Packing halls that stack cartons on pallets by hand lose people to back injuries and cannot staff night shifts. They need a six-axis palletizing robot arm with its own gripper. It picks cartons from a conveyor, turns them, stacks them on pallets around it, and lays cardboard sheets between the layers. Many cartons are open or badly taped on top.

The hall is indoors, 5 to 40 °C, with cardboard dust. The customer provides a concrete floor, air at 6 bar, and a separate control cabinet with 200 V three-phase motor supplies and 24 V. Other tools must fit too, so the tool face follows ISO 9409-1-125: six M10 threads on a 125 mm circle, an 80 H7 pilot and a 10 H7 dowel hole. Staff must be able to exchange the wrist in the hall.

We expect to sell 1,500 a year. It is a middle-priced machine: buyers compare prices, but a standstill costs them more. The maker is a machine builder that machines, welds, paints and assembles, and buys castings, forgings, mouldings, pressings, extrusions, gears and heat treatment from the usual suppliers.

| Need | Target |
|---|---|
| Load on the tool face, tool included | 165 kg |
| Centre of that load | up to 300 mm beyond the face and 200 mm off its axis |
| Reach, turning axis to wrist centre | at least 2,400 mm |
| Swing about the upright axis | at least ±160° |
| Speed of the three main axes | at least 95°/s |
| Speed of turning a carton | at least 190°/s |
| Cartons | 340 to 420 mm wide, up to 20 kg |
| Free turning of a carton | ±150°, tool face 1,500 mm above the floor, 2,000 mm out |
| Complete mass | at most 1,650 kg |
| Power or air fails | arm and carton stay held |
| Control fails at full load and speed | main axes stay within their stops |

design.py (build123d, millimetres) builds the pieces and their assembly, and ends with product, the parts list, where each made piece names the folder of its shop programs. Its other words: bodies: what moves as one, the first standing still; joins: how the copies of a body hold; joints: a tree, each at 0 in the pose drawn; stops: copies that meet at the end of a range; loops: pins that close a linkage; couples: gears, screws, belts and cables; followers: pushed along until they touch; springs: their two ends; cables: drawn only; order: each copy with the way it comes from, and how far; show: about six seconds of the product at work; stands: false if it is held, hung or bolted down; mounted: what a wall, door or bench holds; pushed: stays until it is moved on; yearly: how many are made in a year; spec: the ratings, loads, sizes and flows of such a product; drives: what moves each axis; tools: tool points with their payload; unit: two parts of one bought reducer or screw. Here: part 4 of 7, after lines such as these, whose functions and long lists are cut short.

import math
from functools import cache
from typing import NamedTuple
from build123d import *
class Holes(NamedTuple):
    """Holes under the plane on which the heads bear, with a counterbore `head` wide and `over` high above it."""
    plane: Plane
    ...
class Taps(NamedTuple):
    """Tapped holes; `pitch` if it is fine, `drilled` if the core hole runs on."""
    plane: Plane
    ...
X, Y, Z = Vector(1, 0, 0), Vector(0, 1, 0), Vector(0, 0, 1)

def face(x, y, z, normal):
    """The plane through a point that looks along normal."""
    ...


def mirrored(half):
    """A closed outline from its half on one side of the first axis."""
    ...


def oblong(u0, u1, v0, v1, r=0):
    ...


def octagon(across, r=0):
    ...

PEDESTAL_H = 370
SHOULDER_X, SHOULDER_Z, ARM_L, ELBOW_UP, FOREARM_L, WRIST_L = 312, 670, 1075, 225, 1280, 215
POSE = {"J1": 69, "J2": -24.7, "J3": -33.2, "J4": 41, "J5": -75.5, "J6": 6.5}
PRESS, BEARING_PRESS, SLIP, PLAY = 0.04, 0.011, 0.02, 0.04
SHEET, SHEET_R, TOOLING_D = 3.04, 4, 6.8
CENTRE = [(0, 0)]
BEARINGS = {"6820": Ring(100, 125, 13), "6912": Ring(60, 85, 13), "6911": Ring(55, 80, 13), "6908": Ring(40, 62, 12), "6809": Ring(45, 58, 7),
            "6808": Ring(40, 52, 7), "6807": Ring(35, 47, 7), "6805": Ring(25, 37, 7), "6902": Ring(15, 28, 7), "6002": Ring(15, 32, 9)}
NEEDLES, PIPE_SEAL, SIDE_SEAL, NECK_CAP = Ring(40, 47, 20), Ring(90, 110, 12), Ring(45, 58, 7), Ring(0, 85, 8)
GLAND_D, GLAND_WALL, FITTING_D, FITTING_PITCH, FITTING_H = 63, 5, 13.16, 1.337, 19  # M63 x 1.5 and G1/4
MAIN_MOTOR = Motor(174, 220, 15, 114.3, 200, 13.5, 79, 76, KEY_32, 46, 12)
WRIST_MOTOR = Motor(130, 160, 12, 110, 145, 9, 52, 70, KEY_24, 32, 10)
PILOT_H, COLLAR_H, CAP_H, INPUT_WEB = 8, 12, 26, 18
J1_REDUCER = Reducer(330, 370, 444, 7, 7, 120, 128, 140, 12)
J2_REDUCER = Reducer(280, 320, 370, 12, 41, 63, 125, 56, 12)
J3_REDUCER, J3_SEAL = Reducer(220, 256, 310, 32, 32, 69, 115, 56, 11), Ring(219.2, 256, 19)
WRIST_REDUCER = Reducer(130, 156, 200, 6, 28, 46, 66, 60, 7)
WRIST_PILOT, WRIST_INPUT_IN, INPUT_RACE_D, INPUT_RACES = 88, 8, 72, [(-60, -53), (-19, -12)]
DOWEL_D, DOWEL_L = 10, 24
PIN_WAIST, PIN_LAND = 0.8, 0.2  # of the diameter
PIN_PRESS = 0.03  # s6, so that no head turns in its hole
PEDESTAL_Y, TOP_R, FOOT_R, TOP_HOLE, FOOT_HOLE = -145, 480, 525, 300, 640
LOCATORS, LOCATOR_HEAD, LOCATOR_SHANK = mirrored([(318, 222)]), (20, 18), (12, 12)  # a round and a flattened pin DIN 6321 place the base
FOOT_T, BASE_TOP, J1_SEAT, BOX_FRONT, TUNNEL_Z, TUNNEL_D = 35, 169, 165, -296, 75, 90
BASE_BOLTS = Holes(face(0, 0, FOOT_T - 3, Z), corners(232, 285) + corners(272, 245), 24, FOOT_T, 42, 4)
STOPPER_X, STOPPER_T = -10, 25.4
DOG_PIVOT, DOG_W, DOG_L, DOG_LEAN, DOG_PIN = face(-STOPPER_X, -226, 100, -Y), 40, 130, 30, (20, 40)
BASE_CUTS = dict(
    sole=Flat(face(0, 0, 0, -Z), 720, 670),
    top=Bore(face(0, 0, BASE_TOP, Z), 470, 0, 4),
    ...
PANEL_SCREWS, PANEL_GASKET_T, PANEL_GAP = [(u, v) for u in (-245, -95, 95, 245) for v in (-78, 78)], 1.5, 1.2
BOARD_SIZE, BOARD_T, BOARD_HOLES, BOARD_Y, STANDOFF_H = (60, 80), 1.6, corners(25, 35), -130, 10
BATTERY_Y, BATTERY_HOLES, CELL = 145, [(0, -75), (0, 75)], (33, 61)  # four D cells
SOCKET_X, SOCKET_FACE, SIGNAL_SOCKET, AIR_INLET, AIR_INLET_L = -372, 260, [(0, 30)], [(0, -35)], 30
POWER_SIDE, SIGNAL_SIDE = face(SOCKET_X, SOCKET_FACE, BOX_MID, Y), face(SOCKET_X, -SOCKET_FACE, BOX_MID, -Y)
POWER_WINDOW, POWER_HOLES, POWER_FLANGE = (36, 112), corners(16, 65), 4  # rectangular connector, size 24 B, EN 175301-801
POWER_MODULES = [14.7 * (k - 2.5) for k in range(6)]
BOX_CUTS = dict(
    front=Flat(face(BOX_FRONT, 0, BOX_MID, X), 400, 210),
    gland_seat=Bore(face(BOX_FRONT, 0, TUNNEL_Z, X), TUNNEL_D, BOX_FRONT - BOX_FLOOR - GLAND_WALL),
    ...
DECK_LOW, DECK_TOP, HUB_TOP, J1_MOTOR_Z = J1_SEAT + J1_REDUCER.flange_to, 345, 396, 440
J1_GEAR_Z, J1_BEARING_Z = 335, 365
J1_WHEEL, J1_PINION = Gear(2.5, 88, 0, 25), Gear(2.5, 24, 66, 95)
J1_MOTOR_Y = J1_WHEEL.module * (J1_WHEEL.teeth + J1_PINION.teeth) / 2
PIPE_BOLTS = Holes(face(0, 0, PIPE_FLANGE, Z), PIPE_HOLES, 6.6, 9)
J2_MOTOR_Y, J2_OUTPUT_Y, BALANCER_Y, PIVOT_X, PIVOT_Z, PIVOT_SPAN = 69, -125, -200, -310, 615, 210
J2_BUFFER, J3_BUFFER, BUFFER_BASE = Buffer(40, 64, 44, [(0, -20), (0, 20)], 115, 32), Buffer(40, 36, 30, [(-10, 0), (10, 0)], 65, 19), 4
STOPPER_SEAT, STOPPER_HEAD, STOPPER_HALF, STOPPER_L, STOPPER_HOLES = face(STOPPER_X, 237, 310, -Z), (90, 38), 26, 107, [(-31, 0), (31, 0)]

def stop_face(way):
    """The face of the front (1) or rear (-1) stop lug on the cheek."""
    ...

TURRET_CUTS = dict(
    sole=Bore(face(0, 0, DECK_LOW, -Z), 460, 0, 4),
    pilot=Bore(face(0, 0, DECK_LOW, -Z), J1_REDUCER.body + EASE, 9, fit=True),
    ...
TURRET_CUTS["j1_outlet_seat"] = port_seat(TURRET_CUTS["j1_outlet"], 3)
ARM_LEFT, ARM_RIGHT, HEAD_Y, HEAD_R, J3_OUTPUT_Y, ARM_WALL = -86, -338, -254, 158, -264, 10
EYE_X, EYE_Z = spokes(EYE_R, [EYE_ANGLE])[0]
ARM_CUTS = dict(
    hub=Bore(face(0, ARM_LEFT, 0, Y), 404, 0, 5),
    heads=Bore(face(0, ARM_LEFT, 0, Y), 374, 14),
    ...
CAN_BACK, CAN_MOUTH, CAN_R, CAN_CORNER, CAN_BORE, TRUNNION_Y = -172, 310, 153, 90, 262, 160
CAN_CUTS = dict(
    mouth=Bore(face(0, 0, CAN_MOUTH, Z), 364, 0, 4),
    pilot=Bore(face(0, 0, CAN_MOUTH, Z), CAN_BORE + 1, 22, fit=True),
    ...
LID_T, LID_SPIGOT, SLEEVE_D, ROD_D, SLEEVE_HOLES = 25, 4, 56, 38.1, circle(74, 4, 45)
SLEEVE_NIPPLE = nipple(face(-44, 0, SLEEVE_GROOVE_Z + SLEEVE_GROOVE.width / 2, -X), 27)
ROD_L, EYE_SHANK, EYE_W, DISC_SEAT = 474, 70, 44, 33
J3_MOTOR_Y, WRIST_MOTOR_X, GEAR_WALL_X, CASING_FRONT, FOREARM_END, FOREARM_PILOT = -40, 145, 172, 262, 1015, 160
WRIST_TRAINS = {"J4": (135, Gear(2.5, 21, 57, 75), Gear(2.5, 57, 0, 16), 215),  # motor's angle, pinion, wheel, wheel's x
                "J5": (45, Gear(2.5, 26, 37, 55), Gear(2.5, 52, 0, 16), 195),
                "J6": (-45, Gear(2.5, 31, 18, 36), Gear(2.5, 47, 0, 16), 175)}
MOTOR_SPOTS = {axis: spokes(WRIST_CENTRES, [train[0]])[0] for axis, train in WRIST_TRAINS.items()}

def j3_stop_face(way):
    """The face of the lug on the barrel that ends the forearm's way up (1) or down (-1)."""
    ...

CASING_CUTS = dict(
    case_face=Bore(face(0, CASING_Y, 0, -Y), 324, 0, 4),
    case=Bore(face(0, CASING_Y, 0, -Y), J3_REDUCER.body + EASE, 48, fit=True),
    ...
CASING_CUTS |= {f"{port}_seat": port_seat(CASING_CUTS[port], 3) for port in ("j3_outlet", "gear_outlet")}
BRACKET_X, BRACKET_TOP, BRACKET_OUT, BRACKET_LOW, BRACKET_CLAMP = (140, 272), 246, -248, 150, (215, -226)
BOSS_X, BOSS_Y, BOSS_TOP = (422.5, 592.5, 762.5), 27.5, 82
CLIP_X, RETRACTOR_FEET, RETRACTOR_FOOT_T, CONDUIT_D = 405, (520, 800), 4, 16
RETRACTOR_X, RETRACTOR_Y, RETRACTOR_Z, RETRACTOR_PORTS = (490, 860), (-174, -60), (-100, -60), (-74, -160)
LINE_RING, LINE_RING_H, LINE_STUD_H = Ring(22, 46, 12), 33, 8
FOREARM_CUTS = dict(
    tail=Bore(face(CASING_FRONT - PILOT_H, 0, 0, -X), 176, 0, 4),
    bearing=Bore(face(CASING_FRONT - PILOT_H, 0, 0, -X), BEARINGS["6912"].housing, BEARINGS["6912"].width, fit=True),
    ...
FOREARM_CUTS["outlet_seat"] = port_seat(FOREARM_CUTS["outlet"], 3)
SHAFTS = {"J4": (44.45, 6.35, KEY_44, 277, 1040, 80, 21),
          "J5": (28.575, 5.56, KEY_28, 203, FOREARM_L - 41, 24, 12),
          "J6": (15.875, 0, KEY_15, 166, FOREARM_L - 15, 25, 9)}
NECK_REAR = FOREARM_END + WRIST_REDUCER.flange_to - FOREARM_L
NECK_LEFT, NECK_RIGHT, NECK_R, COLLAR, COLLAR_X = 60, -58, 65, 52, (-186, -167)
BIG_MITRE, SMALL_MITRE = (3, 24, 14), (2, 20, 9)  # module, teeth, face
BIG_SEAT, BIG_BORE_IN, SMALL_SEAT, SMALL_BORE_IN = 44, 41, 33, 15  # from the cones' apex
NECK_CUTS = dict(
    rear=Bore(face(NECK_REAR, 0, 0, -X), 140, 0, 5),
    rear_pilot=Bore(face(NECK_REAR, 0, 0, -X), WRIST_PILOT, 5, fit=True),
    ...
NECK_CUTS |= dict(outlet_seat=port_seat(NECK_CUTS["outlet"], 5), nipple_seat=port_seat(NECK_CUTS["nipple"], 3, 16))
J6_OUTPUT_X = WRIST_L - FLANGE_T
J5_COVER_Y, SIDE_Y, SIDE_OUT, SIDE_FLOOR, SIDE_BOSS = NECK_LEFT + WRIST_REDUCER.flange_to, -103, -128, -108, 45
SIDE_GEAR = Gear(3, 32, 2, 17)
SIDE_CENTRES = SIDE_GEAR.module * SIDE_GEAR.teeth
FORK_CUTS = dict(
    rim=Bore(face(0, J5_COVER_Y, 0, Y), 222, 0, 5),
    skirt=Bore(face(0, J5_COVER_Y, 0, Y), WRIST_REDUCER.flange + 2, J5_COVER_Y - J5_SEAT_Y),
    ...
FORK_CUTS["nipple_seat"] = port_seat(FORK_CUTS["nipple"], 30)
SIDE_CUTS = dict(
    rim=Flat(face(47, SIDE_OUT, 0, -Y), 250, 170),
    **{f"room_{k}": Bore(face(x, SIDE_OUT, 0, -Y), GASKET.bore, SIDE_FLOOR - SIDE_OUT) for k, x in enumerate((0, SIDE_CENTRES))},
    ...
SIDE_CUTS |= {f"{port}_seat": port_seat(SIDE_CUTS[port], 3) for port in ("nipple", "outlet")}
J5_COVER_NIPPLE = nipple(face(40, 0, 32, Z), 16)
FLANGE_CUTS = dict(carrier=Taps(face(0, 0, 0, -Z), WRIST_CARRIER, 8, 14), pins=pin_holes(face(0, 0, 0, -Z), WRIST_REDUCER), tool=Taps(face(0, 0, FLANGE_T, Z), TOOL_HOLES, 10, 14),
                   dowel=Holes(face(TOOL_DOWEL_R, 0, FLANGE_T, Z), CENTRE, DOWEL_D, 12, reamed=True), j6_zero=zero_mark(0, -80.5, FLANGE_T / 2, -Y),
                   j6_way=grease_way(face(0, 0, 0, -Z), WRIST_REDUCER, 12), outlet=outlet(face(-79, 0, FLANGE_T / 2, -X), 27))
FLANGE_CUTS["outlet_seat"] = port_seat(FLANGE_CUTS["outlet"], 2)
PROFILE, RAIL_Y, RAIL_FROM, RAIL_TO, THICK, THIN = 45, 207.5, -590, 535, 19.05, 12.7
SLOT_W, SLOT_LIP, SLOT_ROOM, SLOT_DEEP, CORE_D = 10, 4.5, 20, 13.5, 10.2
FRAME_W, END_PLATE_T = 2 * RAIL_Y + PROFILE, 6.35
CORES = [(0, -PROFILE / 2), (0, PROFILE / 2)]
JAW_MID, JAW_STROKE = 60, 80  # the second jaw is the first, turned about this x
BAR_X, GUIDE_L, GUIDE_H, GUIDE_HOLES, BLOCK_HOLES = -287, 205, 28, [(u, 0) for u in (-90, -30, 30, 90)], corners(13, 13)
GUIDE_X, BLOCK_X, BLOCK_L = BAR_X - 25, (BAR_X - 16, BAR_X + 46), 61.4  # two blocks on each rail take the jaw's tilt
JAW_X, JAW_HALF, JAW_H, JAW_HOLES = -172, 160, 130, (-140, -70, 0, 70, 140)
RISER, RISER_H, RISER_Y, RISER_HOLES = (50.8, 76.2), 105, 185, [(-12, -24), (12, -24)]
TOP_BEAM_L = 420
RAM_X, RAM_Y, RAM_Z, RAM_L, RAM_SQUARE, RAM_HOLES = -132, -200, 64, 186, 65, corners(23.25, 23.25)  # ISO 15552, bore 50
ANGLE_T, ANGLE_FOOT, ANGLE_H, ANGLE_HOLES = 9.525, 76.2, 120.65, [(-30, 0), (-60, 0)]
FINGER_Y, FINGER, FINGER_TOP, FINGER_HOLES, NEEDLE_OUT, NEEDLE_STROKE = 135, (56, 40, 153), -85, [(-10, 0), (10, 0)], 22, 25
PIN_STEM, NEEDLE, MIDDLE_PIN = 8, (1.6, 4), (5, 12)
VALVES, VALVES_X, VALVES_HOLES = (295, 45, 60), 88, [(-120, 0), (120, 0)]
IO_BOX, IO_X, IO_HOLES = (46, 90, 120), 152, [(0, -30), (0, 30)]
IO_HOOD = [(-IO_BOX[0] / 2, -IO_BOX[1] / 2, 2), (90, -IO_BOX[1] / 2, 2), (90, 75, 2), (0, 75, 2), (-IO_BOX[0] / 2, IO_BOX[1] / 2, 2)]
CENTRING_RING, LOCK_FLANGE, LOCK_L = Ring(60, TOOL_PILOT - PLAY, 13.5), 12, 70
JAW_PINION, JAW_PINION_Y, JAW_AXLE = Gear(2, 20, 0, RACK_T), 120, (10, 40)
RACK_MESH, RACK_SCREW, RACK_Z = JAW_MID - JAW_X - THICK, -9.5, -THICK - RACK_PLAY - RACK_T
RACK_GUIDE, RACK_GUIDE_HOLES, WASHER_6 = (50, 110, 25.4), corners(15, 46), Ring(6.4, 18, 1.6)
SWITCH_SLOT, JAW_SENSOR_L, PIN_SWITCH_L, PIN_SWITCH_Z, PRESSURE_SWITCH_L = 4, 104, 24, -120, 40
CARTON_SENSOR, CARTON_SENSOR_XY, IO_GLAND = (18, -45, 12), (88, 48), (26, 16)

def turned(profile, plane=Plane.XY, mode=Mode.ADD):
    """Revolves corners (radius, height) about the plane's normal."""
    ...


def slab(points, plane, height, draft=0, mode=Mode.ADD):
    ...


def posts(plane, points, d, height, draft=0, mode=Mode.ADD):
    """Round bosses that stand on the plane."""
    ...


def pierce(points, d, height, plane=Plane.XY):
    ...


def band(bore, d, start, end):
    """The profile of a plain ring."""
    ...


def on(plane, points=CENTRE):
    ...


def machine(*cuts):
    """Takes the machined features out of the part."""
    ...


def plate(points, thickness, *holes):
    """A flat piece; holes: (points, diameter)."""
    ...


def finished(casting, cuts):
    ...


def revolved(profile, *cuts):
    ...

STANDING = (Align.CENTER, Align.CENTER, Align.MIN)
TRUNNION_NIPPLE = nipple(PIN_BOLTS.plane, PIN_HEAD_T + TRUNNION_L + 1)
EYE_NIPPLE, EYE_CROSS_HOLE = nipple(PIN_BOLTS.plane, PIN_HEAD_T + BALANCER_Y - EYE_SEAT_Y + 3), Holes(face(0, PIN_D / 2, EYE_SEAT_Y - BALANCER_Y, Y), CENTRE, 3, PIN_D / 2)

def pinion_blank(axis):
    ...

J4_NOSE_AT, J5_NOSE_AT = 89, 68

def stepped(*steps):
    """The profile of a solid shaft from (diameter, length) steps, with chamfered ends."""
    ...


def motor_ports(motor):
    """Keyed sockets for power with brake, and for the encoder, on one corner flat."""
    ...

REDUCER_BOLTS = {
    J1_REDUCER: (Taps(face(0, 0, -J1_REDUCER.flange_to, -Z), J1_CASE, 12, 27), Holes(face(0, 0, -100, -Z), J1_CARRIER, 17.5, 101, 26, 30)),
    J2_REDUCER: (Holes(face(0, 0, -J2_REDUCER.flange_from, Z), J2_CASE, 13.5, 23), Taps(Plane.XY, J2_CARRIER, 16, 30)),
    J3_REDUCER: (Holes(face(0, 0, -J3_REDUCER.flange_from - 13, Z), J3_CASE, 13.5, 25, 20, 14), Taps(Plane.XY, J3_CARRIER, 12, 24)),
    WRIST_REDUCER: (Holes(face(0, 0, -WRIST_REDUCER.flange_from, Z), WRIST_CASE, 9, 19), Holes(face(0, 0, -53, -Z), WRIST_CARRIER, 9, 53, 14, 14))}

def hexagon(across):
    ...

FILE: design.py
@cache
def make_screw(standard, d, length):
    """ISO 4762 cap screws and ISO 7380 button heads."""
    with BuildPart() as part:
        shank = [(0, -length), (d / 2 - 0.5, -length), (d / 2, 0.5 - length), (d / 2, 0)]
        if standard == "ISO4762":
            r, high, socket = {3: 5.5, 4: 7, 6: 10, 8: 13, 10: 16}.get(d, 1.5 * d) / 2, d, {3: 2.5, 4: 3, 6: 5, 8: 6, 10: 8, 12: 10, 16: 14, 20: 17}[d]
            turned([*shank, (r, 0), (r, 0.9 * d), (r - 0.1 * d, d), (0, d)])
        else:
            r, high, socket = 0.875 * d, 0.55 * d, {6: 4, 8: 5}[d]
            turned([*shank, (r, 0), (r, 0.1 * d), (0.6 * r, high, 0.3 * d), (0, high)])
        slab(hexagon(socket), Plane.XY.offset(0.45 * high), high, mode=Mode.SUBTRACT)
    return part.part


@cache
def make_nut():
    return plate(hexagon(10), 5.2, (CENTRE, 6))


@cache
def make_grease_nipple():
    with BuildPart() as part:
        slab(hexagon(11), Plane.XY.rotated((0, 0, 30)), 3)
        turned([(0, -5.5), (4.4, -5.5), (5, -4.9), (5, 0), (3, 3), (2.45, 4.4), (2.45, 5.8), (3.25, 6.8), (3.25, 7.9), (1.6, 10.5), (0, 10.5)])
        pierce(CENTRE, 2.5, 8.5, Plane.XY.offset(-5.5))
    return part.part


@cache
def make_grease_plug():
    with BuildPart() as part:
        turned([(0, -12), (6, -12), (6, 0), (8.5, 0), (8.5, 3), (0, 3)])
        slab(hexagon(6), Plane.XY.offset(-4), 7, mode=Mode.SUBTRACT)
    return part.part


def make_buffer(buffer):
    with BuildPart() as part:
        slab(oblong(-buffer.high / 2, buffer.high / 2, -buffer.wide / 2, buffer.wide / 2, 3), Plane.XY, buffer.long)
        machine(Holes(Plane.XY.offset(BUFFER_BASE), buffer.holes, 6.6, BUFFER_BASE, 11, buffer.long))
    return part.part


def make_socket():
    with BuildPart() as part:
        turned([(0, -14), (16, -14), (16, 0), (21, 0), (21, 4), (18, 4), (18, 16), (15, 16), (15, 4), (0, 4)])
        slab(oblong(13, 16, -1.5, 1.5), Plane.XY.offset(4), 12)  # key
    return part.part


def make_power_socket():
    """A bulkhead housing with a locking lever, and one module for each motor."""
    wide, long = (size / 2 - 0.5 for size in POWER_WINDOW)
    with BuildPart() as part:
        add(plate(oblong(-21.5, 21.5, -70, 70, 4), POWER_FLANGE, (POWER_HOLES, 4.5)))
        slab(oblong(-21.5, 21.5, -59, 59, 6), Plane.XY, 28)
        slab(oblong(-wide, wide, -long, long, 5), Plane.XY.offset(-10), 10)
        slab(oblong(21.5, 28, -45, 45, 2), Plane.XY.offset(14), 10)  # lever
        slab(oblong(-wide, wide, -long, long, 3), Plane.XY.offset(20), 8, mode=Mode.SUBTRACT)
        for v in POWER_MODULES:
            slab(oblong(-15, 15, v - 7, v + 7, 1), Plane.XY.offset(20), 6)
    return part.part


def make_air_inlet():
    with BuildPart() as part:
        slab(hexagon(24), Plane.XY, 14)
        turned([(0, -AIR_INLET_L), (8.5, -AIR_INLET_L), (8.5, -12), (10, -12), (10, 0), (0, 0)])
        turned([(0, -AIR_INLET_L), (5, -AIR_INLET_L), (5, -12), (3.5, -12), (3.5, 3), (FITTING_D / 2, 3), (FITTING_D / 2, 14), (0, 14)], mode=Mode.SUBTRACT)
    return part.part


def make_shoulder_screw():
    d, length = DOG_PIN
    with BuildPart() as part:
        turned(stepped((16, 22), (d - PLAY, length), (30, 14)), Plane.XY.offset(-22))
        slab(hexagon(10), Plane.XY.offset(length + 6), 8, mode=Mode.SUBTRACT)
    return part.part


BRASS_CABLE_GLAND_D = 63  # entry thread, major diameter
BRASS_CABLE_GLAND_TL = 11  # length of the entry thread
BRASS_CABLE_GLAND_S = 68  # spanner size of body and dome nut
BRASS_CABLE_GLAND_H = 43  # height above the panel, tightened
BRASS_CABLE_GLAND_HEX = 10.3  # height of the body's hexagon
BRASS_CABLE_GLAND_NECK = 60.6  # neck inside the dome nut
BRASS_CABLE_GLAND_SEAL = 53.0  # outside of the seal
BRASS_CABLE_GLAND_CMAX = 45  # thickest cable
BRASS_CABLE_GLAND_NS = 70  # spanner size of the locknut
BRASS_CABLE_GLAND_NT = 5  # thickness of the locknut
BRASS_CABLE_GLAND_PANEL = 2


def brass_cable_gland_helper(s, z, h):
    with BuildPart() as hexagon:
        with Locations((0, 0, z)):
            Cylinder(0.578 * s, h, align=(Align.CENTER, Align.CENTER, Align.MIN))
        chamfer(hexagon.faces().sort_by(Axis.Z)[-1].edges(), 0.05 * s)
        with BuildSketch(Plane.XY.offset(z)):
            RegularPolygon(s / 2, 6, major_radius=False)
        extrude(amount=h, mode=Mode.INTERSECT)
    return hexagon.part


def make_brass_cable_gland_body():
    r, top = BRASS_CABLE_GLAND_D / 2, 0.66 * BRASS_CABLE_GLAND_H
    with BuildPart() as body:
        add(brass_cable_gland_helper(BRASS_CABLE_GLAND_S, 0, BRASS_CABLE_GLAND_HEX))
        with BuildSketch(Plane.XZ):  # entry thread below, neck for the dome nut above
            Polygon((0, -BRASS_CABLE_GLAND_TL), (r - 0.7, -BRASS_CABLE_GLAND_TL), (r, 0.7 - BRASS_CABLE_GLAND_TL), (r, 0.5), (BRASS_CABLE_GLAND_NECK / 2, 0.5), (BRASS_CABLE_GLAND_NECK / 2, top), (0, top), align=None)
        revolve(axis=Axis.Z)
        with BuildSketch(Plane.XZ):  # cable bore, and the pocket of the seal
            Polygon((0, -BRASS_CABLE_GLAND_TL - 1), (BRASS_CABLE_GLAND_CMAX / 2 + 0.4, -BRASS_CABLE_GLAND_TL - 1), (BRASS_CABLE_GLAND_CMAX / 2 + 0.4, BRASS_CABLE_GLAND_HEX), (BRASS_CABLE_GLAND_SEAL / 2, BRASS_CABLE_GLAND_HEX), (BRASS_CABLE_GLAND_SEAL / 2, top + 1), (0, top + 1), align=None)
        revolve(axis=Axis.Z, mode=Mode.SUBTRACT)
    return body.part


def make_brass_cable_gland_seal():
    with BuildPart() as seal:
        with BuildSketch(Plane.XZ):
            Polygon((BRASS_CABLE_GLAND_CMAX / 2, BRASS_CABLE_GLAND_HEX), (BRASS_CABLE_GLAND_SEAL / 2 - 0.05, BRASS_CABLE_GLAND_HEX), (BRASS_CABLE_GLAND_SEAL / 2 - 0.05, 0.7 * BRASS_CABLE_GLAND_H), (BRASS_CABLE_GLAND_CMAX / 2 + 0.6, 0.93 * BRASS_CABLE_GLAND_H), (BRASS_CABLE_GLAND_CMAX / 2, 0.93 * BRASS_CABLE_GLAND_H), align=None)
        revolve(axis=Axis.Z)
    return seal.part


def make_brass_cable_gland_dome_nut():
    low, mouth = BRASS_CABLE_GLAND_HEX + 1, BRASS_CABLE_GLAND_CMAX / 2 + 0.7
    with BuildPart() as nut:
        add(brass_cable_gland_helper(BRASS_CABLE_GLAND_S, low, 0.64 * BRASS_CABLE_GLAND_H - low))
        with BuildSketch(Plane.XZ):  # the rounded dome
            with BuildLine():
                Polyline((0, low), (0.48 * BRASS_CABLE_GLAND_S, low), (0.48 * BRASS_CABLE_GLAND_S, 0.7 * BRASS_CABLE_GLAND_H))
                RadiusArc((0.48 * BRASS_CABLE_GLAND_S, 0.7 * BRASS_CABLE_GLAND_H), (mouth + 0.5, BRASS_CABLE_GLAND_H), -0.42 * BRASS_CABLE_GLAND_S)
                Polyline((mouth + 0.5, BRASS_CABLE_GLAND_H), (0, BRASS_CABLE_GLAND_H), (0, low))
            make_face()
        revolve(axis=Axis.Z)
        with BuildSketch(Plane.XZ):  # thread, then the cone that squeezes the seal
            Polygon((0, low - 1), (BRASS_CABLE_GLAND_NECK / 2 + 0.05, low - 1), (BRASS_CABLE_GLAND_NECK / 2 + 0.05, 0.67 * BRASS_CABLE_GLAND_H), (BRASS_CABLE_GLAND_SEAL / 2, 0.7 * BRASS_CABLE_GLAND_H + 0.1), (mouth, 0.93 * BRASS_CABLE_GLAND_H), (mouth, BRASS_CABLE_GLAND_H + 1), (0, BRASS_CABLE_GLAND_H + 1), align=None)
        revolve(axis=Axis.Z, mode=Mode.SUBTRACT)
    return nut.part


def make_brass_cable_gland_locknut():
    with BuildPart() as nut:
        add(brass_cable_gland_helper(BRASS_CABLE_GLAND_NS, BRASS_CABLE_GLAND_PANEL, BRASS_CABLE_GLAND_NT), rotation=(180, 0, 0))
        Cylinder(BRASS_CABLE_GLAND_D / 2 + 0.05, 4 * BRASS_CABLE_GLAND_H, mode=Mode.SUBTRACT)
    return nut.part


RING_TERMINAL_HOLE = 6.4  # hole in the ring
RING_TERMINAL_B = 12  # ring's outer diameter
RING_TERMINAL_T = 1  # ring thickness
RING_TERMINAL_F = 13  # from the stud's axis to the sleeve
RING_TERMINAL_H = 13.5  # sleeve length
RING_TERMINAL_BARREL = 5.6  # barrel's outer diameter; its bore is BARREL - 2 T
RING_TERMINAL_BARRELL = 6.2  # barrel length
RING_TERMINAL_SLEEVE = 6.7  # sleeve diameter before crimping


def make_ring_terminal_terminal():
    with BuildPart() as terminal:
        with BuildSketch():
            Circle(RING_TERMINAL_B / 2)
            with Locations((RING_TERMINAL_F / 2 - 0.1, 0)):
                Rectangle(RING_TERMINAL_F - 0.2, 0.85 * RING_TERMINAL_BARREL)  # the neck, which runs into the barrel
            Circle(RING_TERMINAL_HOLE / 2, mode=Mode.SUBTRACT)
        extrude(amount=RING_TERMINAL_T)
        with BuildSketch(Plane.YZ.offset(RING_TERMINAL_F - 0.8)):
            with Locations((0, RING_TERMINAL_BARREL / 2)):
                Circle(RING_TERMINAL_BARREL / 2)
                Circle(RING_TERMINAL_BARREL / 2 - RING_TERMINAL_T, mode=Mode.SUBTRACT)
        extrude(amount=RING_TERMINAL_BARRELL)
    return terminal.part


def make_ring_terminal_sleeve():
    with BuildPart() as sleeve:
        with BuildSketch(Plane.YZ.offset(RING_TERMINAL_F)):
            with Locations((0, RING_TERMINAL_BARREL / 2)):
                Circle(RING_TERMINAL_SLEEVE / 2)
                Circle(RING_TERMINAL_BARREL / 2 + 0.03, mode=Mode.SUBTRACT)
        extrude(amount=RING_TERMINAL_H)
        fillet(sleeve.edges().filter_by(GeomType.CIRCLE).group_by(Axis.X)[-1].sort_by(SortBy.RADIUS)[-1], 0.2)
    return sleeve.part


P_CLIP_D = 12  # diameter of the cable, pipe or hose that it holds
P_CLIP_W = 15  # width of the steel band
P_CLIP_T = 1  # thickness of the band
P_CLIP_LINER = 1.8  # thickness of the rubber under the band
P_CLIP_BEND = 1.5  # inner radius of the upper leg's bend
P_CLIP_HOLE = 6.4  # screw hole
P_CLIP_HX = 15.0  # from the bundle's axis to the screw
P_CLIP_END = 22.5  # from the bundle's axis to the legs' end
P_CLIP_RUN = 6.25  # straight rubber on the lower leg
P_CLIP_ARC = 288  # how far the rubber goes round the loop
P_CLIP_WIDE = 17.4  # width over the rubber


def make_p_clip_band():
    r, b = P_CLIP_D / 2 + P_CLIP_LINER + P_CLIP_T / 2, P_CLIP_BEND + P_CLIP_T / 2  # to the middle of the band: the loop, the upper leg's bend
    zl, zu = r + P_CLIP_T / 2, 1.5 * P_CLIP_T + 0.2
    fall = math.asin((zl - zu - b) / (r + b))
    xb = (r + b) * math.cos(fall)
    deg = math.degrees(fall)
    with BuildPart() as band:
        with BuildLine(Plane.XZ) as path:
            Line((P_CLIP_END, P_CLIP_T / 2), (0, P_CLIP_T / 2))
            CenterArc((0, zl), r, -90, -270 - deg)
            CenterArc((xb, zu + b), b, 180 - deg, 90 + deg)
            Line((xb, zu), (P_CLIP_END, zu))
        with BuildSketch(Plane(origin=(P_CLIP_END, 0, P_CLIP_T / 2), x_dir=(0, 1, 0), z_dir=(-1, 0, 0))):
            Rectangle(P_CLIP_W, P_CLIP_T)
        sweep(path=path.line)
        with Locations((P_CLIP_HX, 0)):
            Cylinder(P_CLIP_HOLE / 2, 10, mode=Mode.SUBTRACT)
        fillet(band.edges().filter_by(Axis.Z).group_by(Axis.X)[-1], 0.4 * P_CLIP_W)  # the legs' rounded ends
    return band.part


def make_p_clip_liner():
    r = P_CLIP_D / 2 + P_CLIP_LINER  # the band's inside
    zl = r + P_CLIP_T
    with BuildPart() as liner:
        with BuildSketch(Plane.YZ) as channel:  # a channel that grips the band's edges
            with Locations((0, (P_CLIP_T + P_CLIP_LINER - 0.8) / 2)):
                Rectangle(P_CLIP_WIDE, P_CLIP_T + P_CLIP_LINER + 0.8)
            with Locations((0, P_CLIP_T / 2)):
                Rectangle(P_CLIP_W + 0.1, P_CLIP_T + 0.1, mode=Mode.SUBTRACT)
            with Locations((0, -0.5)):
                Rectangle(P_CLIP_W - 4, 1.2, mode=Mode.SUBTRACT)
        extrude(amount=P_CLIP_RUN)
        revolve(channel.sketch, axis=Axis((0, 0, zl), (0, 1, 0)), revolution_arc=P_CLIP_ARC)
        split(bisect_by=Plane.XY)  # the screw presses the lips flat on the face below
    return liner.part


def make_retractor():
    """The conduit is clamped in its rear port and loops round a sprung slide inside; a trumpet guards its way out."""
    (rear, front), (low, high), wall = RETRACTOR_X, RETRACTOR_Z, 3
    ports = [face(x, y, (low + high) / 2, out) for x, y, out in zip(RETRACTOR_X, RETRACTOR_PORTS, (-X, X))]
    with BuildPart() as part:
        slab(oblong(*RETRACTOR_Y, low, high, 6), face(rear, 0, 0, X), front - rear)
        for x in RETRACTOR_FEET:
            slab(oblong(x - 20, x + 20, -12, -BOSS_Y - RETRACTOR_Y[1] + wall, 2), FOREARM_CUTS["clips"].plane, RETRACTOR_FOOT_T)
        pierce([(x, 0) for x in RETRACTOR_FEET], 6.6, RETRACTOR_FOOT_T, FOREARM_CUTS["clips"].plane)
        slab(oblong(RETRACTOR_Y[0] + wall, RETRACTOR_Y[1] - wall, low + wall, high - wall, 3), face(rear + wall, 0, 0, X), front - rear - 2 * wall, mode=Mode.SUBTRACT)
        for port in ports:
            posts(port, CENTRE, CONDUIT_D + 10, 14)
            turned([(0, -wall), (CONDUIT_D / 2 + 0.5, -wall), (CONDUIT_D / 2 + 0.5, 8, 6), (CONDUIT_D / 2 + 3, 14), (0, 14)], port, Mode.SUBTRACT)
    return part.part


def make_line_guide_stud():
    with BuildPart() as part:
        slab(hexagon(13), Plane.XY, LINE_STUD_H)
        turned(band(0, 8, -14, LINE_STUD_H + 5))
    return part.part


def make_line_guide_ring():
    """Swivels on its stud; the conduit slides through it along x."""
    with BuildPart() as part:
        with Locations(face(0, 0, LINE_RING_H, X)):
            Torus((LINE_RING.bore + LINE_RING.width) / 2, LINE_RING.width / 2)
        posts(Plane.XY.offset(LINE_STUD_H), CENTRE, 11, 8)
        pierce(CENTRE, 8 + PLAY, 5, Plane.XY.offset(LINE_STUD_H))
    return part.part


def make_fitting():
    with BuildPart() as part:
        turned([(0, -7), (FITTING_D / 2, -7), (FITTING_D / 2, 1), (5.9, 1), (5.9, 16.5), (5, 16.5), (5, FITTING_H), (0, FITTING_H)])
        slab(hexagon(16), Plane.XY, 5.5)
        turned([(0, -7), (2.25, -7), (2.25, 2), (3, 2), (3, FITTING_H), (0, FITTING_H)], mode=Mode.SUBTRACT)
    return part.part


def air_ports(plane, points=CENTRE):
    return Taps(plane, points, FITTING_D, 9, FITTING_PITCH, 10)


def make_standoff():
    with BuildPart() as part:
        slab(hexagon(5.5), Plane.XY, STANDOFF_H)
        turned(band(0, 3, -6, 0))
        pierce(CENTRE, 3, 7, Plane.XY.offset(STANDOFF_H - 7))
    return part.part


CELL_PLACES = on(face(-CELL[1] / 2, 0, 20, X), [(33.5 * (k - 1.5), 0) for k in range(4)])


def make_battery_case():
    with BuildPart() as part:
        slab(oblong(-35, 35, -69.5, 69.5, 3), Plane.XY, 27)
        slab(oblong(-10, 10, -80, 80, 3), Plane.XY, 4)
        pierce(BATTERY_HOLES, 4.5, 4)
        with Locations(*CELL_PLACES):
            Cylinder(CELL[0] / 2, CELL[1], align=STANDING, mode=Mode.SUBTRACT)
    return part.part


def make_cell():
    return revolved(band(0, CELL[0], 0, CELL[1]))


@cache
def make_dowel(size=(DOWEL_D, DOWEL_L)):
    return revolved(stepped(size))


@cache
def make_diamond_pin(d, length):
    """Its round lower half is pressed in; its head is relieved along x, and bears on two lands."""
    r = d / 2
    with BuildPart() as part:
        turned(stepped((d + PIN_PRESS, length / 2), (d - SLIP, length / 2)))
        for side in (-1, 1):
            flanks = mirrored([(side * PIN_WAIST * r, 0), (side * PIN_LAND * r, r), (side * d, r)])
            slab(flanks[::side], Plane.XY.offset(length / 2), length / 2, mode=Mode.SUBTRACT)
    return part.part


def make_locating_pin(flattened):
    (head, high), (shank, long) = LOCATOR_HEAD, LOCATOR_SHANK
    r, stem = (head - SLIP) / 2, (shank + SLIP) / 2
    with BuildPart() as part:
        turned([(0, -long), (stem - 0.5, -long), (stem, 1 - long), (stem, 0), (r, 0), (r, high - 5), (r - 1.5, high), (0, high)])
        if flattened:
            slab(mirrored([(r + 3, 0), (0, r - 1), (-r - 3, 0)]), Plane.XY.offset(-long), long + high, mode=Mode.INTERSECT)
    return part.part


def make_stud():
    return revolved(band(0, 20, -70, 0))


@cache
def make_slot_nut(d):
    """Its shoulders lie on z = 0, the slot runs along x."""
    with BuildPart() as part:
        side = [(4.85, 1.8), (4.85, 0), (7.5, 0), (7.5, -5), (5, -7.5)]
        slab(side + [(-u, v) for u, v in reversed(side)], face(-11, 0, 0, X), 22)
        pierce(CENTRE, d, 10, Plane.XY.offset(-8))
    return part.part


GUIDE_SECTION = [(7.5, 0), (7.5, 7), (5.5, 9), (7.5, 11), (7.5, 15), (-7.5, 15), (-7.5, 11), (-5.5, 9), (-7.5, 7), (-7.5, 0)]
GUIDE_BOLTS = Holes(face(0, 0, 9.7, Z), GUIDE_HOLES, 4.5, 10, 7.5, 6)
BLOCK_TAPS = Taps(face(0, 0, GUIDE_H, Z), BLOCK_HOLES, 4, 5)


def make_guide_rail():
    with BuildPart() as part:
        slab(GUIDE_SECTION, face(-GUIDE_L / 2, 0, 0, X), GUIDE_L)
        machine(GUIDE_BOLTS)
    return part.part


def make_guide_block():
    with BuildPart() as part:
        slab(oblong(-17, 17, 4.3, GUIDE_H, 1), face(-BLOCK_L / 2, 0, 0, X), BLOCK_L)
        slab([(u + math.copysign(PLAY, u), v + PLAY * (v > 12)) for u, v in GUIDE_SECTION], face(-BLOCK_L / 2, 0, 0, X), BLOCK_L, mode=Mode.SUBTRACT)
        machine(BLOCK_TAPS)
    return part.part


RAM_TAPS, RAM_PORTS = Taps(Plane.XY, RAM_HOLES, 8, 18), air_ports(face(RAM_SQUARE / 2, 0, 0, X), [(0, -18), (0, 18 - RAM_L)])
RAM_REACH = RAM_X - BAR_X - RISER[0] / 2


def make_cylinder_body():
    """The front face lies on z = 0 and the rod points to +z."""
    half = RAM_SQUARE / 2
    with BuildPart() as part:
        slab(oblong(-half, half, -half, half, 6), Plane.XY.offset(-RAM_L), RAM_L)
        Cylinder(20, 27, align=STANDING)
        with Locations(*[Rot(0, 0, 90 * k) * Pos(half, v, -RAM_L / 2) for k in range(4) for v in (-9, 9)]):
            Box(8, 5, RAM_L - 66, mode=Mode.SUBTRACT)  # sensor slots
        turned([(0, 27), (10.02, 27), (10.02, -40), (25, -40), (25, -65 - JAW_STROKE), (0, -65 - JAW_STROKE)], mode=Mode.SUBTRACT)
        machine(RAM_TAPS, RAM_PORTS)
    return part.part


def make_cylinder_rod():
    back = -65 - JAW_STROKE
    return revolved([(0, back), (24.97, back), (24.97, back + 25), (10, back + 25), (10, RAM_REACH), (8, RAM_REACH), (8, RAM_REACH + 32), (0, RAM_REACH + 32)])


LOCK_PORT = air_ports(face(25, 0, 48, X))


def make_rod_lock():
    """Sits over the cylinder's collar; its springs clamp the rod whenever its port has no air."""
    with BuildPart() as part:
        add(plate(oblong(-RAM_SQUARE / 2, RAM_SQUARE / 2, -RAM_SQUARE / 2, RAM_SQUARE / 2, 6), LOCK_FLANGE, (RAM_HOLES, 9)))
        slab(octagon(50, 2), Plane.XY, LOCK_L)
        pierce(CENTRE, 40.2, 19)
        pierce(CENTRE, 20.2, LOCK_L)
        machine(LOCK_PORT)
    return part.part


def make_profile_cap(cells):
    with BuildPart() as part:
        slab(oblong(-PROFILE / 2, PROFILE / 2, -cells * PROFILE / 2, cells * PROFILE / 2, 3), Plane.XY, 3)
        posts(Plane.XY.offset(-8), CORES if cells == 2 else CENTRE, CORE_D + 2 * PRESS, 8)
    return part.part


FINGER_BOLTS = Holes(face(FINGER[0] / 2 - 8, 0, GUIDE_H - THICK + 20 - JAW_H - FINGER_TOP, X), FINGER_HOLES, 6.6, FINGER[0], 11, 9)
NEEDLE_SPOTS, FINGER_PORT = [(-18, 0), (18, 0)], air_ports(face(8, 0, 0, Z))


def make_needle_head():
    """Hangs from z = 0; its piston pushes three pins out at the bottom."""
    with BuildPart() as part:
        bottom = Plane.XY.offset(-FINGER[2])
        slab(oblong(-FINGER[0] / 2, FINGER[0] / 2, -FINGER[1] / 2, FINGER[1] / 2, 2), bottom, FINGER[2])
        slab(oblong(-25, 25, -12, 12, 11), bottom.offset(20), 12 + NEEDLE_STROKE, mode=Mode.SUBTRACT)
        pierce(NEEDLE_SPOTS, PIN_STEM + PLAY, 20, bottom)
        pierce(CENTRE, MIDDLE_PIN[0] + PLAY, 20, bottom)
        with Locations(*[(0, side * FINGER[1] / 2, PIN_SWITCH_Z) for side in (-1, 1)]):
            Box(SWITCH_SLOT, 2 * SWITCH_SLOT, -PIN_SWITCH_Z, align=STANDING, mode=Mode.SUBTRACT)  # sensor slots
        machine(FINGER_BOLTS, FINGER_PORT)
    return part.part


def make_needle_pins():
    with BuildPart() as part:
        bottom = Plane.XY.offset(-FINGER[2])
        slab(oblong(-24.9, 24.9, -11.9, 11.9, 11), bottom.offset(20), 12)
        posts(bottom.offset(-MIDDLE_PIN[1]), CENTRE, MIDDLE_PIN[0], MIDDLE_PIN[1] + 20)
        for place in on(bottom.offset(-NEEDLE_OUT), NEEDLE_SPOTS):
            turned([(0, 0), (0.1, 0), (NEEDLE[0] / 2, 2), (NEEDLE[0] / 2, NEEDLE[1]), (PIN_STEM / 2, NEEDLE[1]), (PIN_STEM / 2, NEEDLE_OUT + 20), (0, NEEDLE_OUT + 20)], Plane(place))
    return part.part


def make_slot_sensor(width, length):
    """Lies in a cylinder's slot, where its own set screw clamps it."""
    return plate(oblong(-SWITCH_SLOT / 2, SWITCH_SLOT / 2, -width / 2, width / 2, 0.5), length)


def make_carton_sensor():
    d, nose, tail = CARTON_SENSOR
    with BuildPart() as part:
        turned([(0, nose + 1), (d / 2 - 2, nose + 1), (d / 2 - 2, nose), (d / 2, nose), (d / 2, tail - 4), (4, tail), (0, tail)])
        slab(hexagon(24), Plane.XY, 4)
    return part.part


def make_pressure_switch():
    with BuildPart() as part:
        turned([(0, -7), (FITTING_D / 2, -7), (FITTING_D / 2, 0), (8, 0), (8, PRESSURE_SWITCH_L, 2), (0, PRESSURE_SWITCH_L)])
        slab(hexagon(19), Plane.XY, 8)
    return part.part


VALVES_BOLTS = Holes(face(0, 0, 13, Z), VALVES_HOLES, 9, 14, 15, VALVES[2])
IO_BOLTS = Holes(face(0, 0, 8, Z), IO_HOLES, 6.6, 9, 12, IO_BOX[2])
IO_GLAND_FACE = face(0, IO_BOX[1] / 2, 102, Y)
PRESSURE_PORT = air_ports(face(-132, -VALVES[1] / 2, 42, -Y))


def make_block(size, bolts):
    return finished(plate(oblong(-size[0] / 2, size[0] / 2, -size[1] / 2, size[1] / 2, 2), size[2]), dict(bolts=bolts))


def make_valve_terminal():
    with BuildPart() as part:
        add(make_block(VALVES, VALVES_BOLTS))
        for z in (20, 48):
            slab(oblong(-16, 16, -3, 3, 2), face(-VALVES[0] / 2, 0, z, X), 5, mode=Mode.SUBTRACT)  # exhaust vents
        machine(PRESSURE_PORT)
    return part.part


def make_signal_box():
    with BuildPart() as part:
        add(make_block(IO_BOX, IO_BOLTS))
        slab(IO_HOOD, Plane.XY.offset(IO_BOX[2] - 3), 3)
        posts(IO_GLAND_FACE, CENTRE, *IO_GLAND)
        machine(IO_BOLTS)
    return part.part


def at(x, y, z, normal):
    return face(x, y, z, normal).location


def way(frame, direction=Z):
    """A direction of a frame, in the product's axes."""
    return [round(v, 6) for v in (frame * Pos(direction)).position - frame.position]


def spot(frame, x=0, y=0, z=0):
    return [round(v, 4) for v in (frame * Pos(x, y, z)).position]


def meshed(bearing, wheel_phase, wheel, pinion):
    """The angle at which a pinion's teeth fall into those of a wheel; bearing: from the wheel to the pinion."""
    return bearing + 180 + (180 + (bearing - wheel_phase) * wheel.teeth) / pinion.teeth


def keyed(frame, key, height):
    return frame * Plane((key.shaft / 2 - key.sunk, 0, height), Z, X).location


PEDESTAL = Pos(0, PEDESTAL_Y, 0)
BASE = Pos(0, 0, PEDESTAL_H) * Rot(0, 0, 90)
TURRET = BASE * Rot(0, 0, POSE["J1"])
ARM = TURRET * Pos(SHOULDER_X, 0, SHOULDER_Z) * Rot(0, POSE["J2"], 0)
ELBOW = ARM * Pos(0, 0, ARM_L) * Rot(0, -POSE["J3"], 0)
WRIST = ELBOW * Pos(FOREARM_L, 0, ELBOW_UP) * Rot(POSE["J4"], 0, 0)
FORK = WRIST * Rot(0, -POSE["J5"], 0)
HAND = FORK * Rot(POSE["J6"], 0, 0)
GRIPPER = HAND * Plane((WRIST_L, 0, 0), -Y, -X).location
JAWS = [GRIPPER, GRIPPER * Pos(2 * JAW_MID, 0, 0) * Rot(0, 0, 180)]

PULL = (TURRET.inverse() * ARM * Pos(EYE_X, 0, EYE_Z)).position - Vector(PIVOT_X, 0, PIVOT_Z)
BALANCER = TURRET * Pos(PIVOT_X, BALANCER_Y, PIVOT_Z) * Rot(0, math.degrees(math.atan2(PULL.X, PULL.Z)), 0)
LID = BALANCER * Pos(0, 0, CAN_MOUTH)
EYE = BALANCER * Plane((0, 0, PULL.length), Z, Y).location
ROD = BALANCER * Pos(0, 0, PULL.length - EYE_SHANK - ROD_L)
SPRING_FITTED = round(CAN_MOUTH - LID_SPIGOT - (PULL.length - EYE_SHANK - ROD_L - DISC_SEAT), 2)
PINS = [TURRET * TURRET_CUTS["left_pin"].plane.location, TURRET * TURRET_CUTS["right_pin"].plane.location, ARM * ARM_CUTS["pin"].plane.location]
PIVOT_BEARINGS = [BALANCER * CAN_CUTS[side].plane.offset(-NEEDLES.width - 1).location for side in ("left", "right")] + [EYE * Pos(0, 0, z) for z in (-NEEDLES.width - 0.5, 0.5)]

GEARBOX = ELBOW * at(0, 0, ELBOW_UP, X)
LINE = GEARBOX * Rot(0, 0, POSE["J4"])  # the three drive shafts
MOTOR_FACES = {"J1": TURRET * at(0, J1_MOTOR_Y, J1_MOTOR_Z, -Z), "J2": TURRET * at(SHOULDER_X, J2_MOTOR_Y, SHOULDER_Z, -Y), "J3": ELBOW * at(0, J3_MOTOR_Y, 0, -Y),
               **{axis: GEARBOX * Pos(u, v, WRIST_MOTOR_X) for axis, (u, v) in MOTOR_SPOTS.items()}}
STATORS = {axis: MOTOR_FACES[axis] * Rot(0, 0, turn) for axis, turn in zip(POSE, (0, -90, -90, 180, 180, 180))}
ROTORS = {**MOTOR_FACES, "J1": MOTOR_FACES["J1"] * Rot(0, 0, meshed(-90, 0, J1_WHEEL, J1_PINION)),
          **{axis: MOTOR_FACES[axis] * Rot(0, 0, meshed(bearing, POSE["J4"], wheel, pinion)) for axis, (bearing, pinion, wheel, _) in WRIST_TRAINS.items()}}
MAIN_AXES, WRIST_AXES = ("J1", "J2", "J3"), ("J4", "J5", "J6")
MOTORS = {axis: MAIN_MOTOR if axis in MAIN_AXES else WRIST_MOTOR for axis in POSE}
PINION_ENDS = {"J1": ROTORS["J1"] * Pos(0, 0, COLLAR_H + J1_PINION.end),
               **{axis: ROTORS[axis] * Pos(0, 0, COLLAR_H + max(z for _, z in pinion_blank(axis))) for axis in WRIST_AXES}}
PLUGS = {axis: [STATORS[axis] * on(port.plane, port.points)[0] for port in motor_ports(MOTORS[axis])] for axis in POSE}
WHEELS = {axis: LINE * Pos(0, 0, train[3]) for axis, train in WRIST_TRAINS.items()}
LINES = {axis: LINE * Pos(0, 0, shaft[3]) for axis, shaft in SHAFTS.items()}

REDUCERS = dict(zip(POSE, (J1_REDUCER, J2_REDUCER, J3_REDUCER, WRIST_REDUCER, WRIST_REDUCER, WRIST_REDUCER)))
CASES = {"J1": TURRET * at(0, 0, J1_SEAT, -Z), "J2": TURRET * at(SHOULDER_X, J2_OUTPUT_Y, SHOULDER_Z, -Y), "J3": ELBOW * at(0, J3_OUTPUT_Y, 0, -Y),
         "J4": GEARBOX * Pos(0, 0, FOREARM_L + NECK_REAR), "J5": FORK * at(0, NECK_LEFT, 0, -Y), "J6": FORK * at(J6_OUTPUT_X, 0, 0, X)}
CARRIERS = {"J1": BASE * at(0, 0, J1_SEAT, -Z), "J2": ARM * at(0, J2_OUTPUT_Y, 0, -Y), "J3": ARM * at(0, J3_OUTPUT_Y, ARM_L, -Y),
            "J4": WRIST * at(NECK_REAR, 0, 0, X), "J5": WRIST * at(0, NECK_LEFT, 0, -Y), "J6": HAND * at(J6_OUTPUT_X, 0, 0, X)}
MITRES_IN = WRIST * at(0, 0, 0, -X)
J5_MITRE = WRIST * at(0, 0, 0, Y) * Rot(0, 0, 180 / BIG_MITRE[1])
CROSS_PHASES = [180 / SMALL_MITRE[1], meshed(0, 180 / SMALL_MITRE[1] - POSE["J5"], SIDE_GEAR, SIDE_GEAR)]
CROSS = [WRIST * at(0, 0, 0, -Y) * Rot(0, 0, CROSS_PHASES[0]), FORK * at(SIDE_CENTRES, 0, 0, -Y) * Rot(0, 0, CROSS_PHASES[1])]
J6_MITRE = FORK * at(SIDE_CENTRES, 0, 0, X) * Rot(0, 0, 180 / SMALL_MITRE[1] - CROSS_PHASES[1])
INPUTS = {"J4": CARRIERS["J4"], "J5": J5_MITRE * at(0, 0, NECK_LEFT, -Z), "J6": J6_MITRE * Pos(0, 0, J6_OUTPUT_X - SIDE_CENTRES)}
STUBS = {"J5": J5_MITRE * Pos(0, 0, BIG_BORE_IN), "J6": J6_MITRE * Pos(0, 0, SMALL_BORE_IN)}
J5_LID, SIDE_LID = FORK * at(0, J5_COVER_Y, 0, Y), FORK * at(0, SIDE_OUT, 0, -Y)
MESH_SHIMS = [INPUTS[axis] * Pos(0, 0, -WRIST_INPUT_IN) for axis in STUBS]

PANEL, BOARD, BATTERY, EARTH, GLAND = (BASE * BOX_CUTS[name].plane.location for name in ("panel", "board", "battery", "earth", "gland"))
TUBE = ELBOW * Pos(0, 0, ELBOW_UP)

CLIP = TUBE * FOREARM_CUTS["clips"].plane.location * Pos(CLIP_X, 0, 0) * Rot(0, 0, -90) * Pos(-P_CLIP_HX, 0, 0)
LINE_GUIDES = [TUBE * FOREARM_CUTS["guide"].plane.location, SIDE_LID * Pos(*SIDE_CUTS["guide"].points[0], SHEET) * Rot(0, 0, -10)]
DOWEL_SEATS = [(TURRET, TURRET_CUTS["j1_dowel"]), (TURRET, TURRET_CUTS["j2_dowel"]), (ELBOW, CASING_CUTS["j3_dowel"]), (ELBOW, CASING_CUTS["forearm_dowel"])]
STOPPER_AT = TURRET * Plane(STOPPER_SEAT.origin - Y * STOPPER_T / 2, -X, Y).location
BUFFERS = {"J2": [TURRET * stop_face(side).location for side in (1, -1)], "J3": [ELBOW * j3_stop_face(side).location for side in (1, -1)]}
DOG = BASE * DOG_PIVOT.location * Rot(0, 0, -DOG_LEAN)
GUIDE_SLEEVE, POWER_AT = LID * Pos(0, 0, LID_T), BASE * POWER_SIDE.location
# Each pair of shear pins: its body, the piece that it is pressed into, that piece's frame, its holes
PIN_PAIRS = {
    "Carrier pin": [("base", "Base-1", BASE, BASE_CUTS["pins"]), *[("arm", "Lower arm-1", ARM, ARM_CUTS[name]) for name in ("j2_pins", "j3_pins")]],
    "Wrist pin": [("elbow", "Forearm-1", TUBE, FOREARM_CUTS["pins"]), *[("neck", "Wrist neck-1", WRIST, NECK_CUTS[name]) for name in ("rear_pins", "left_pins")],
                  *[("fork", "Wrist fork-1", FORK, FORK_CUTS[name]) for name in ("j5_pins", "j6_pins")], ("hand", "Tool flange-1", CARRIERS["J6"], FLANGE_CUTS["pins"])]}
COVERS = [ARM * ARM_CUTS[name].plane.location for name in ("j2_cover", "j3_cover")]
CLAMPS = [TURRET * TURRET_CUTS["clamp"].plane.location, ARM * ARM_CUTS["low_clamp"].plane.location, ARM * ARM_CUTS["high_clamp"].plane.location,
          ELBOW * at(*BRACKET_CLAMP, BRACKET_TOP - SHEET, -Z)]
# Grease ports: body, frame, thread. The rooms are J1, J2, J3, the elbow's gears, J4, J5, the side case and J6; the balancer has inlets only
INLETS = [("base", BASE, BASE_CUTS["nipple"]), ("arm", ARM, ARM_CUTS["j2_nipple"]), ("arm", ARM, ARM_CUTS["j3_nipple"]), ("elbow", ELBOW, CASING_CUTS["gear_nipple"]),
          ("neck", WRIST, NECK_CUTS["nipple"]), ("fork", J5_LID, J5_COVER_NIPPLE), ("fork", FORK, SIDE_CUTS["nipple"]), ("fork", FORK, FORK_CUTS["nipple"]),
          ("balancer", GUIDE_SLEEVE, SLEEVE_NIPPLE), *[("turret", pin, TRUNNION_NIPPLE) for pin in PINS[:2]], ("arm", PINS[2], EYE_NIPPLE)]
OUTLETS = [("turret", TURRET, TURRET_CUTS["j1_outlet"]), ("turret", TURRET, TURRET_CUTS["j2_outlet"]), ("elbow", ELBOW, CASING_CUTS["j3_outlet"]), ("elbow", ELBOW, CASING_CUTS["gear_outlet"]),
           ("elbow", TUBE, FOREARM_CUTS["outlet"]), ("neck", WRIST, NECK_CUTS["outlet"]), ("fork", FORK, SIDE_CUTS["outlet"]), ("hand", CARRIERS["J6"], FLANGE_CUTS["outlet"])]
# Each ball bearing: its place, then body and seat of the outer ring, body and seat of the inner ring
BALL_BEARINGS = {
    "6820": [(TURRET * Pos(0, 0, J1_BEARING_Z), "turret", "Turret-1", "J1 gear", "J1 reducer input-1")],
    "6912": [(LINE * Pos(0, 0, CASING_FRONT - PILOT_H), "elbow", "Forearm-1", "J4 shaft", "J4 centre gear-1")],
    "6911": [(WHEELS["J4"] * Pos(0, 0, J4_NOSE_AT), "elbow", "Forearm-1", "J4 shaft", "J4 centre gear-1")],
    "6808": [(WHEELS["J4"], "J4 shaft", "J4 centre gear-1", "J5 shaft", "J5 centre gear-1")],
    "6807": [(WHEELS["J5"] * Pos(0, 0, J5_NOSE_AT), "J4 shaft", "J4 centre gear-1", "J5 shaft", "J5 centre gear-1")],
    "6805": [(WHEELS["J5"], "J5 shaft", "J5 centre gear-1", "J6 shaft", "J6 centre gear-1"),
             (LINE * Pos(0, 0, GEAR_WALL_X - 7), "elbow", "Elbow casing-1", "J6 shaft", "J6 centre gear-1")],
    "6908": [(MITRES_IN * Pos(0, 0, BIG_SEAT), "neck", "Wrist neck-1", "J5 shaft", "Large mitre gear-1")],
    "6902": [(MITRES_IN * Pos(0, 0, SMALL_SEAT), "J5 shaft", "Large mitre gear-1", "J6 shaft", "J6 shaft-1")],
    "6809": [(WRIST * at(0, NECK_RIGHT + 8, 0, Y), "neck", "Wrist neck-1", "fork", "J5 seal sleeve-1")],
    "6002": [(CROSS[k] * Pos(0, 0, z), "fork", "Side case-1", f"cross shaft {k + 1}", f"Cross shaft-{k + 1}") for k in (0, 1) for z in (SMALL_SEAT, -SIDE_FLOOR - 9)]}
# Only one ring of each is pressed, as a rule the inner one; retaining compound holds the outer rings that locate a mitre gear
RING_JOINS = {"6809": ("press", None), "6908": ("glue", "press"), "6902": ("glue", "press")}
BEARING_KINDS = dict.fromkeys(BEARINGS, "C3") | {"6908": "C4", "6807": "2RS C3", "6805": "2RS C3"}  # the J5 tube swells the hub in the 6908; the seals keep the gears' grease out of the shafts

RAIL_TOP, RAIL_MID = -THICK, -THICK - PROFILE
END_BEAM = GRIPPER * Pos(RAIL_FROM - PROFILE / 2, -FRAME_W / 2, RAIL_MID) * Rot(0, 0, 90)
END_PLATE = GRIPPER * at(RAIL_TO, 0, RAIL_MID, X)
GUIDES = [jaw * Pos(GUIDE_X, y, RAIL_TOP) for jaw in JAWS for y in (-RAIL_Y, RAIL_Y)]
CARRIAGES = [jaw * Pos(0, 0, RAIL_TOP + GUIDE_H) for jaw in JAWS]
TOP_BEAMS = [carriage * Pos(BAR_X, -TOP_BEAM_L / 2, THIN + RISER_H + PROFILE / 2) * Rot(0, 0, 90) for carriage in CARRIAGES]
ANGLES = [jaw * Pos(RAM_X, RAM_Y, RAIL_TOP) for jaw in JAWS]
RAMS = [jaw * at(RAM_X, RAM_Y, RAM_Z, -X) for jaw in JAWS]
LOCKS = [ram * Pos(0, 0, ANGLE_T) for ram in RAMS]
END_CAPS = [END_BEAM * at(0, 0, 0, -X), END_BEAM * at(FRAME_W, 0, 0, X)]
FINGERS = [jaw * Pos(JAW_X + THICK + FINGER[0] / 2, y, FINGER_TOP) for jaw in JAWS for y in (-FINGER_Y, FINGER_Y)]
VALVES_AT, IO_AT = GRIPPER * at(VALVES_X, -RAIL_Y, RAIL_MID - PROFILE, -Z), GRIPPER * Pos(IO_X, -140, 0)
BEAM_CAPS = [beam * end for beam in TOP_BEAMS for end in (at(0, 0, 0, -X), at(TOP_BEAM_L, 0, 0, X))]
JAW_PINION_AT, RACK_GUIDE_AT = (GRIPPER * Pos(JAW_MID, JAW_PINION_Y, z) for z in (RACK_Z, -THICK - RACK_GUIDE[2]))
JAW_SENSOR_AT = RAMS[0] * Pos((RAM_SQUARE - SWITCH_SLOT) / 2, 9, -(RAM_L + JAW_SENSOR_L) / 2)
PIN_SWITCHES = [finger * Pos(0, side * (FINGER[1] - SWITCH_SLOT) / 2, PIN_SWITCH_Z) for finger, side in zip(FINGERS, (1, -1, 1, -1))]
CARTON_SENSOR_AT, PRESSURE_SWITCH_AT = GRIPPER * Pos(*CARTON_SENSOR_XY), VALVES_AT * PRESSURE_PORT.plane.location


def heads(frames, holes, lift=0):
    """Places of the screws in a set of holes; lift: what lies between a tapped face and the heads."""
    return [frame * place for frame in (frames if isinstance(frames, list) else [frames]) for place in on(holes.plane.offset(lift), holes.points)]


def over(frame, points, lift, normal=Z):
    return [frame * place for place in on(face(0, 0, lift, normal), points)]


CAP, BUTTON = "ISO4762", "ISO7380"
# Each set of screws: body, standard, thread, length, places. Cap screws are class 12.9; they and the eye's stud go in with thread locker, save the earth screw
SCREWS = {
    "Base bolt": ("base", CAP, 20, 55, heads(BASE, BASE_BOLTS)),
    "Box screw": ("base", CAP, 10, 30, heads(BASE, BOX_CUTS["bolts"])),
    "Panel screw": ("base", BUTTON, 6, 16, over(PANEL, PANEL_SCREWS, PANEL_GAP + SHEET)),
    "Socket screw": ("base", CAP, 4, 16, over(POWER_AT, POWER_HOLES, POWER_FLANGE)),
    "Board screw": ("base", CAP, 3, 6, over(BOARD, BOARD_HOLES, STANDOFF_H + BOARD_T)),
    "Battery screw": ("base", CAP, 4, 12, over(BATTERY, BATTERY_HOLES, 4)),
    "Earth screw": ("base", CAP, 6, 10, over(EARTH, CENTRE, RING_TERMINAL_T)),
    "Pipe screw": ("base", CAP, 6, 18, heads(BASE * Pos(0, 0, J1_SEAT), PIPE_BOLTS)),
    "J1 carrier bolt": ("base", CAP, 16, 120, heads(CARRIERS["J1"], REDUCER_BOLTS[J1_REDUCER][1])),
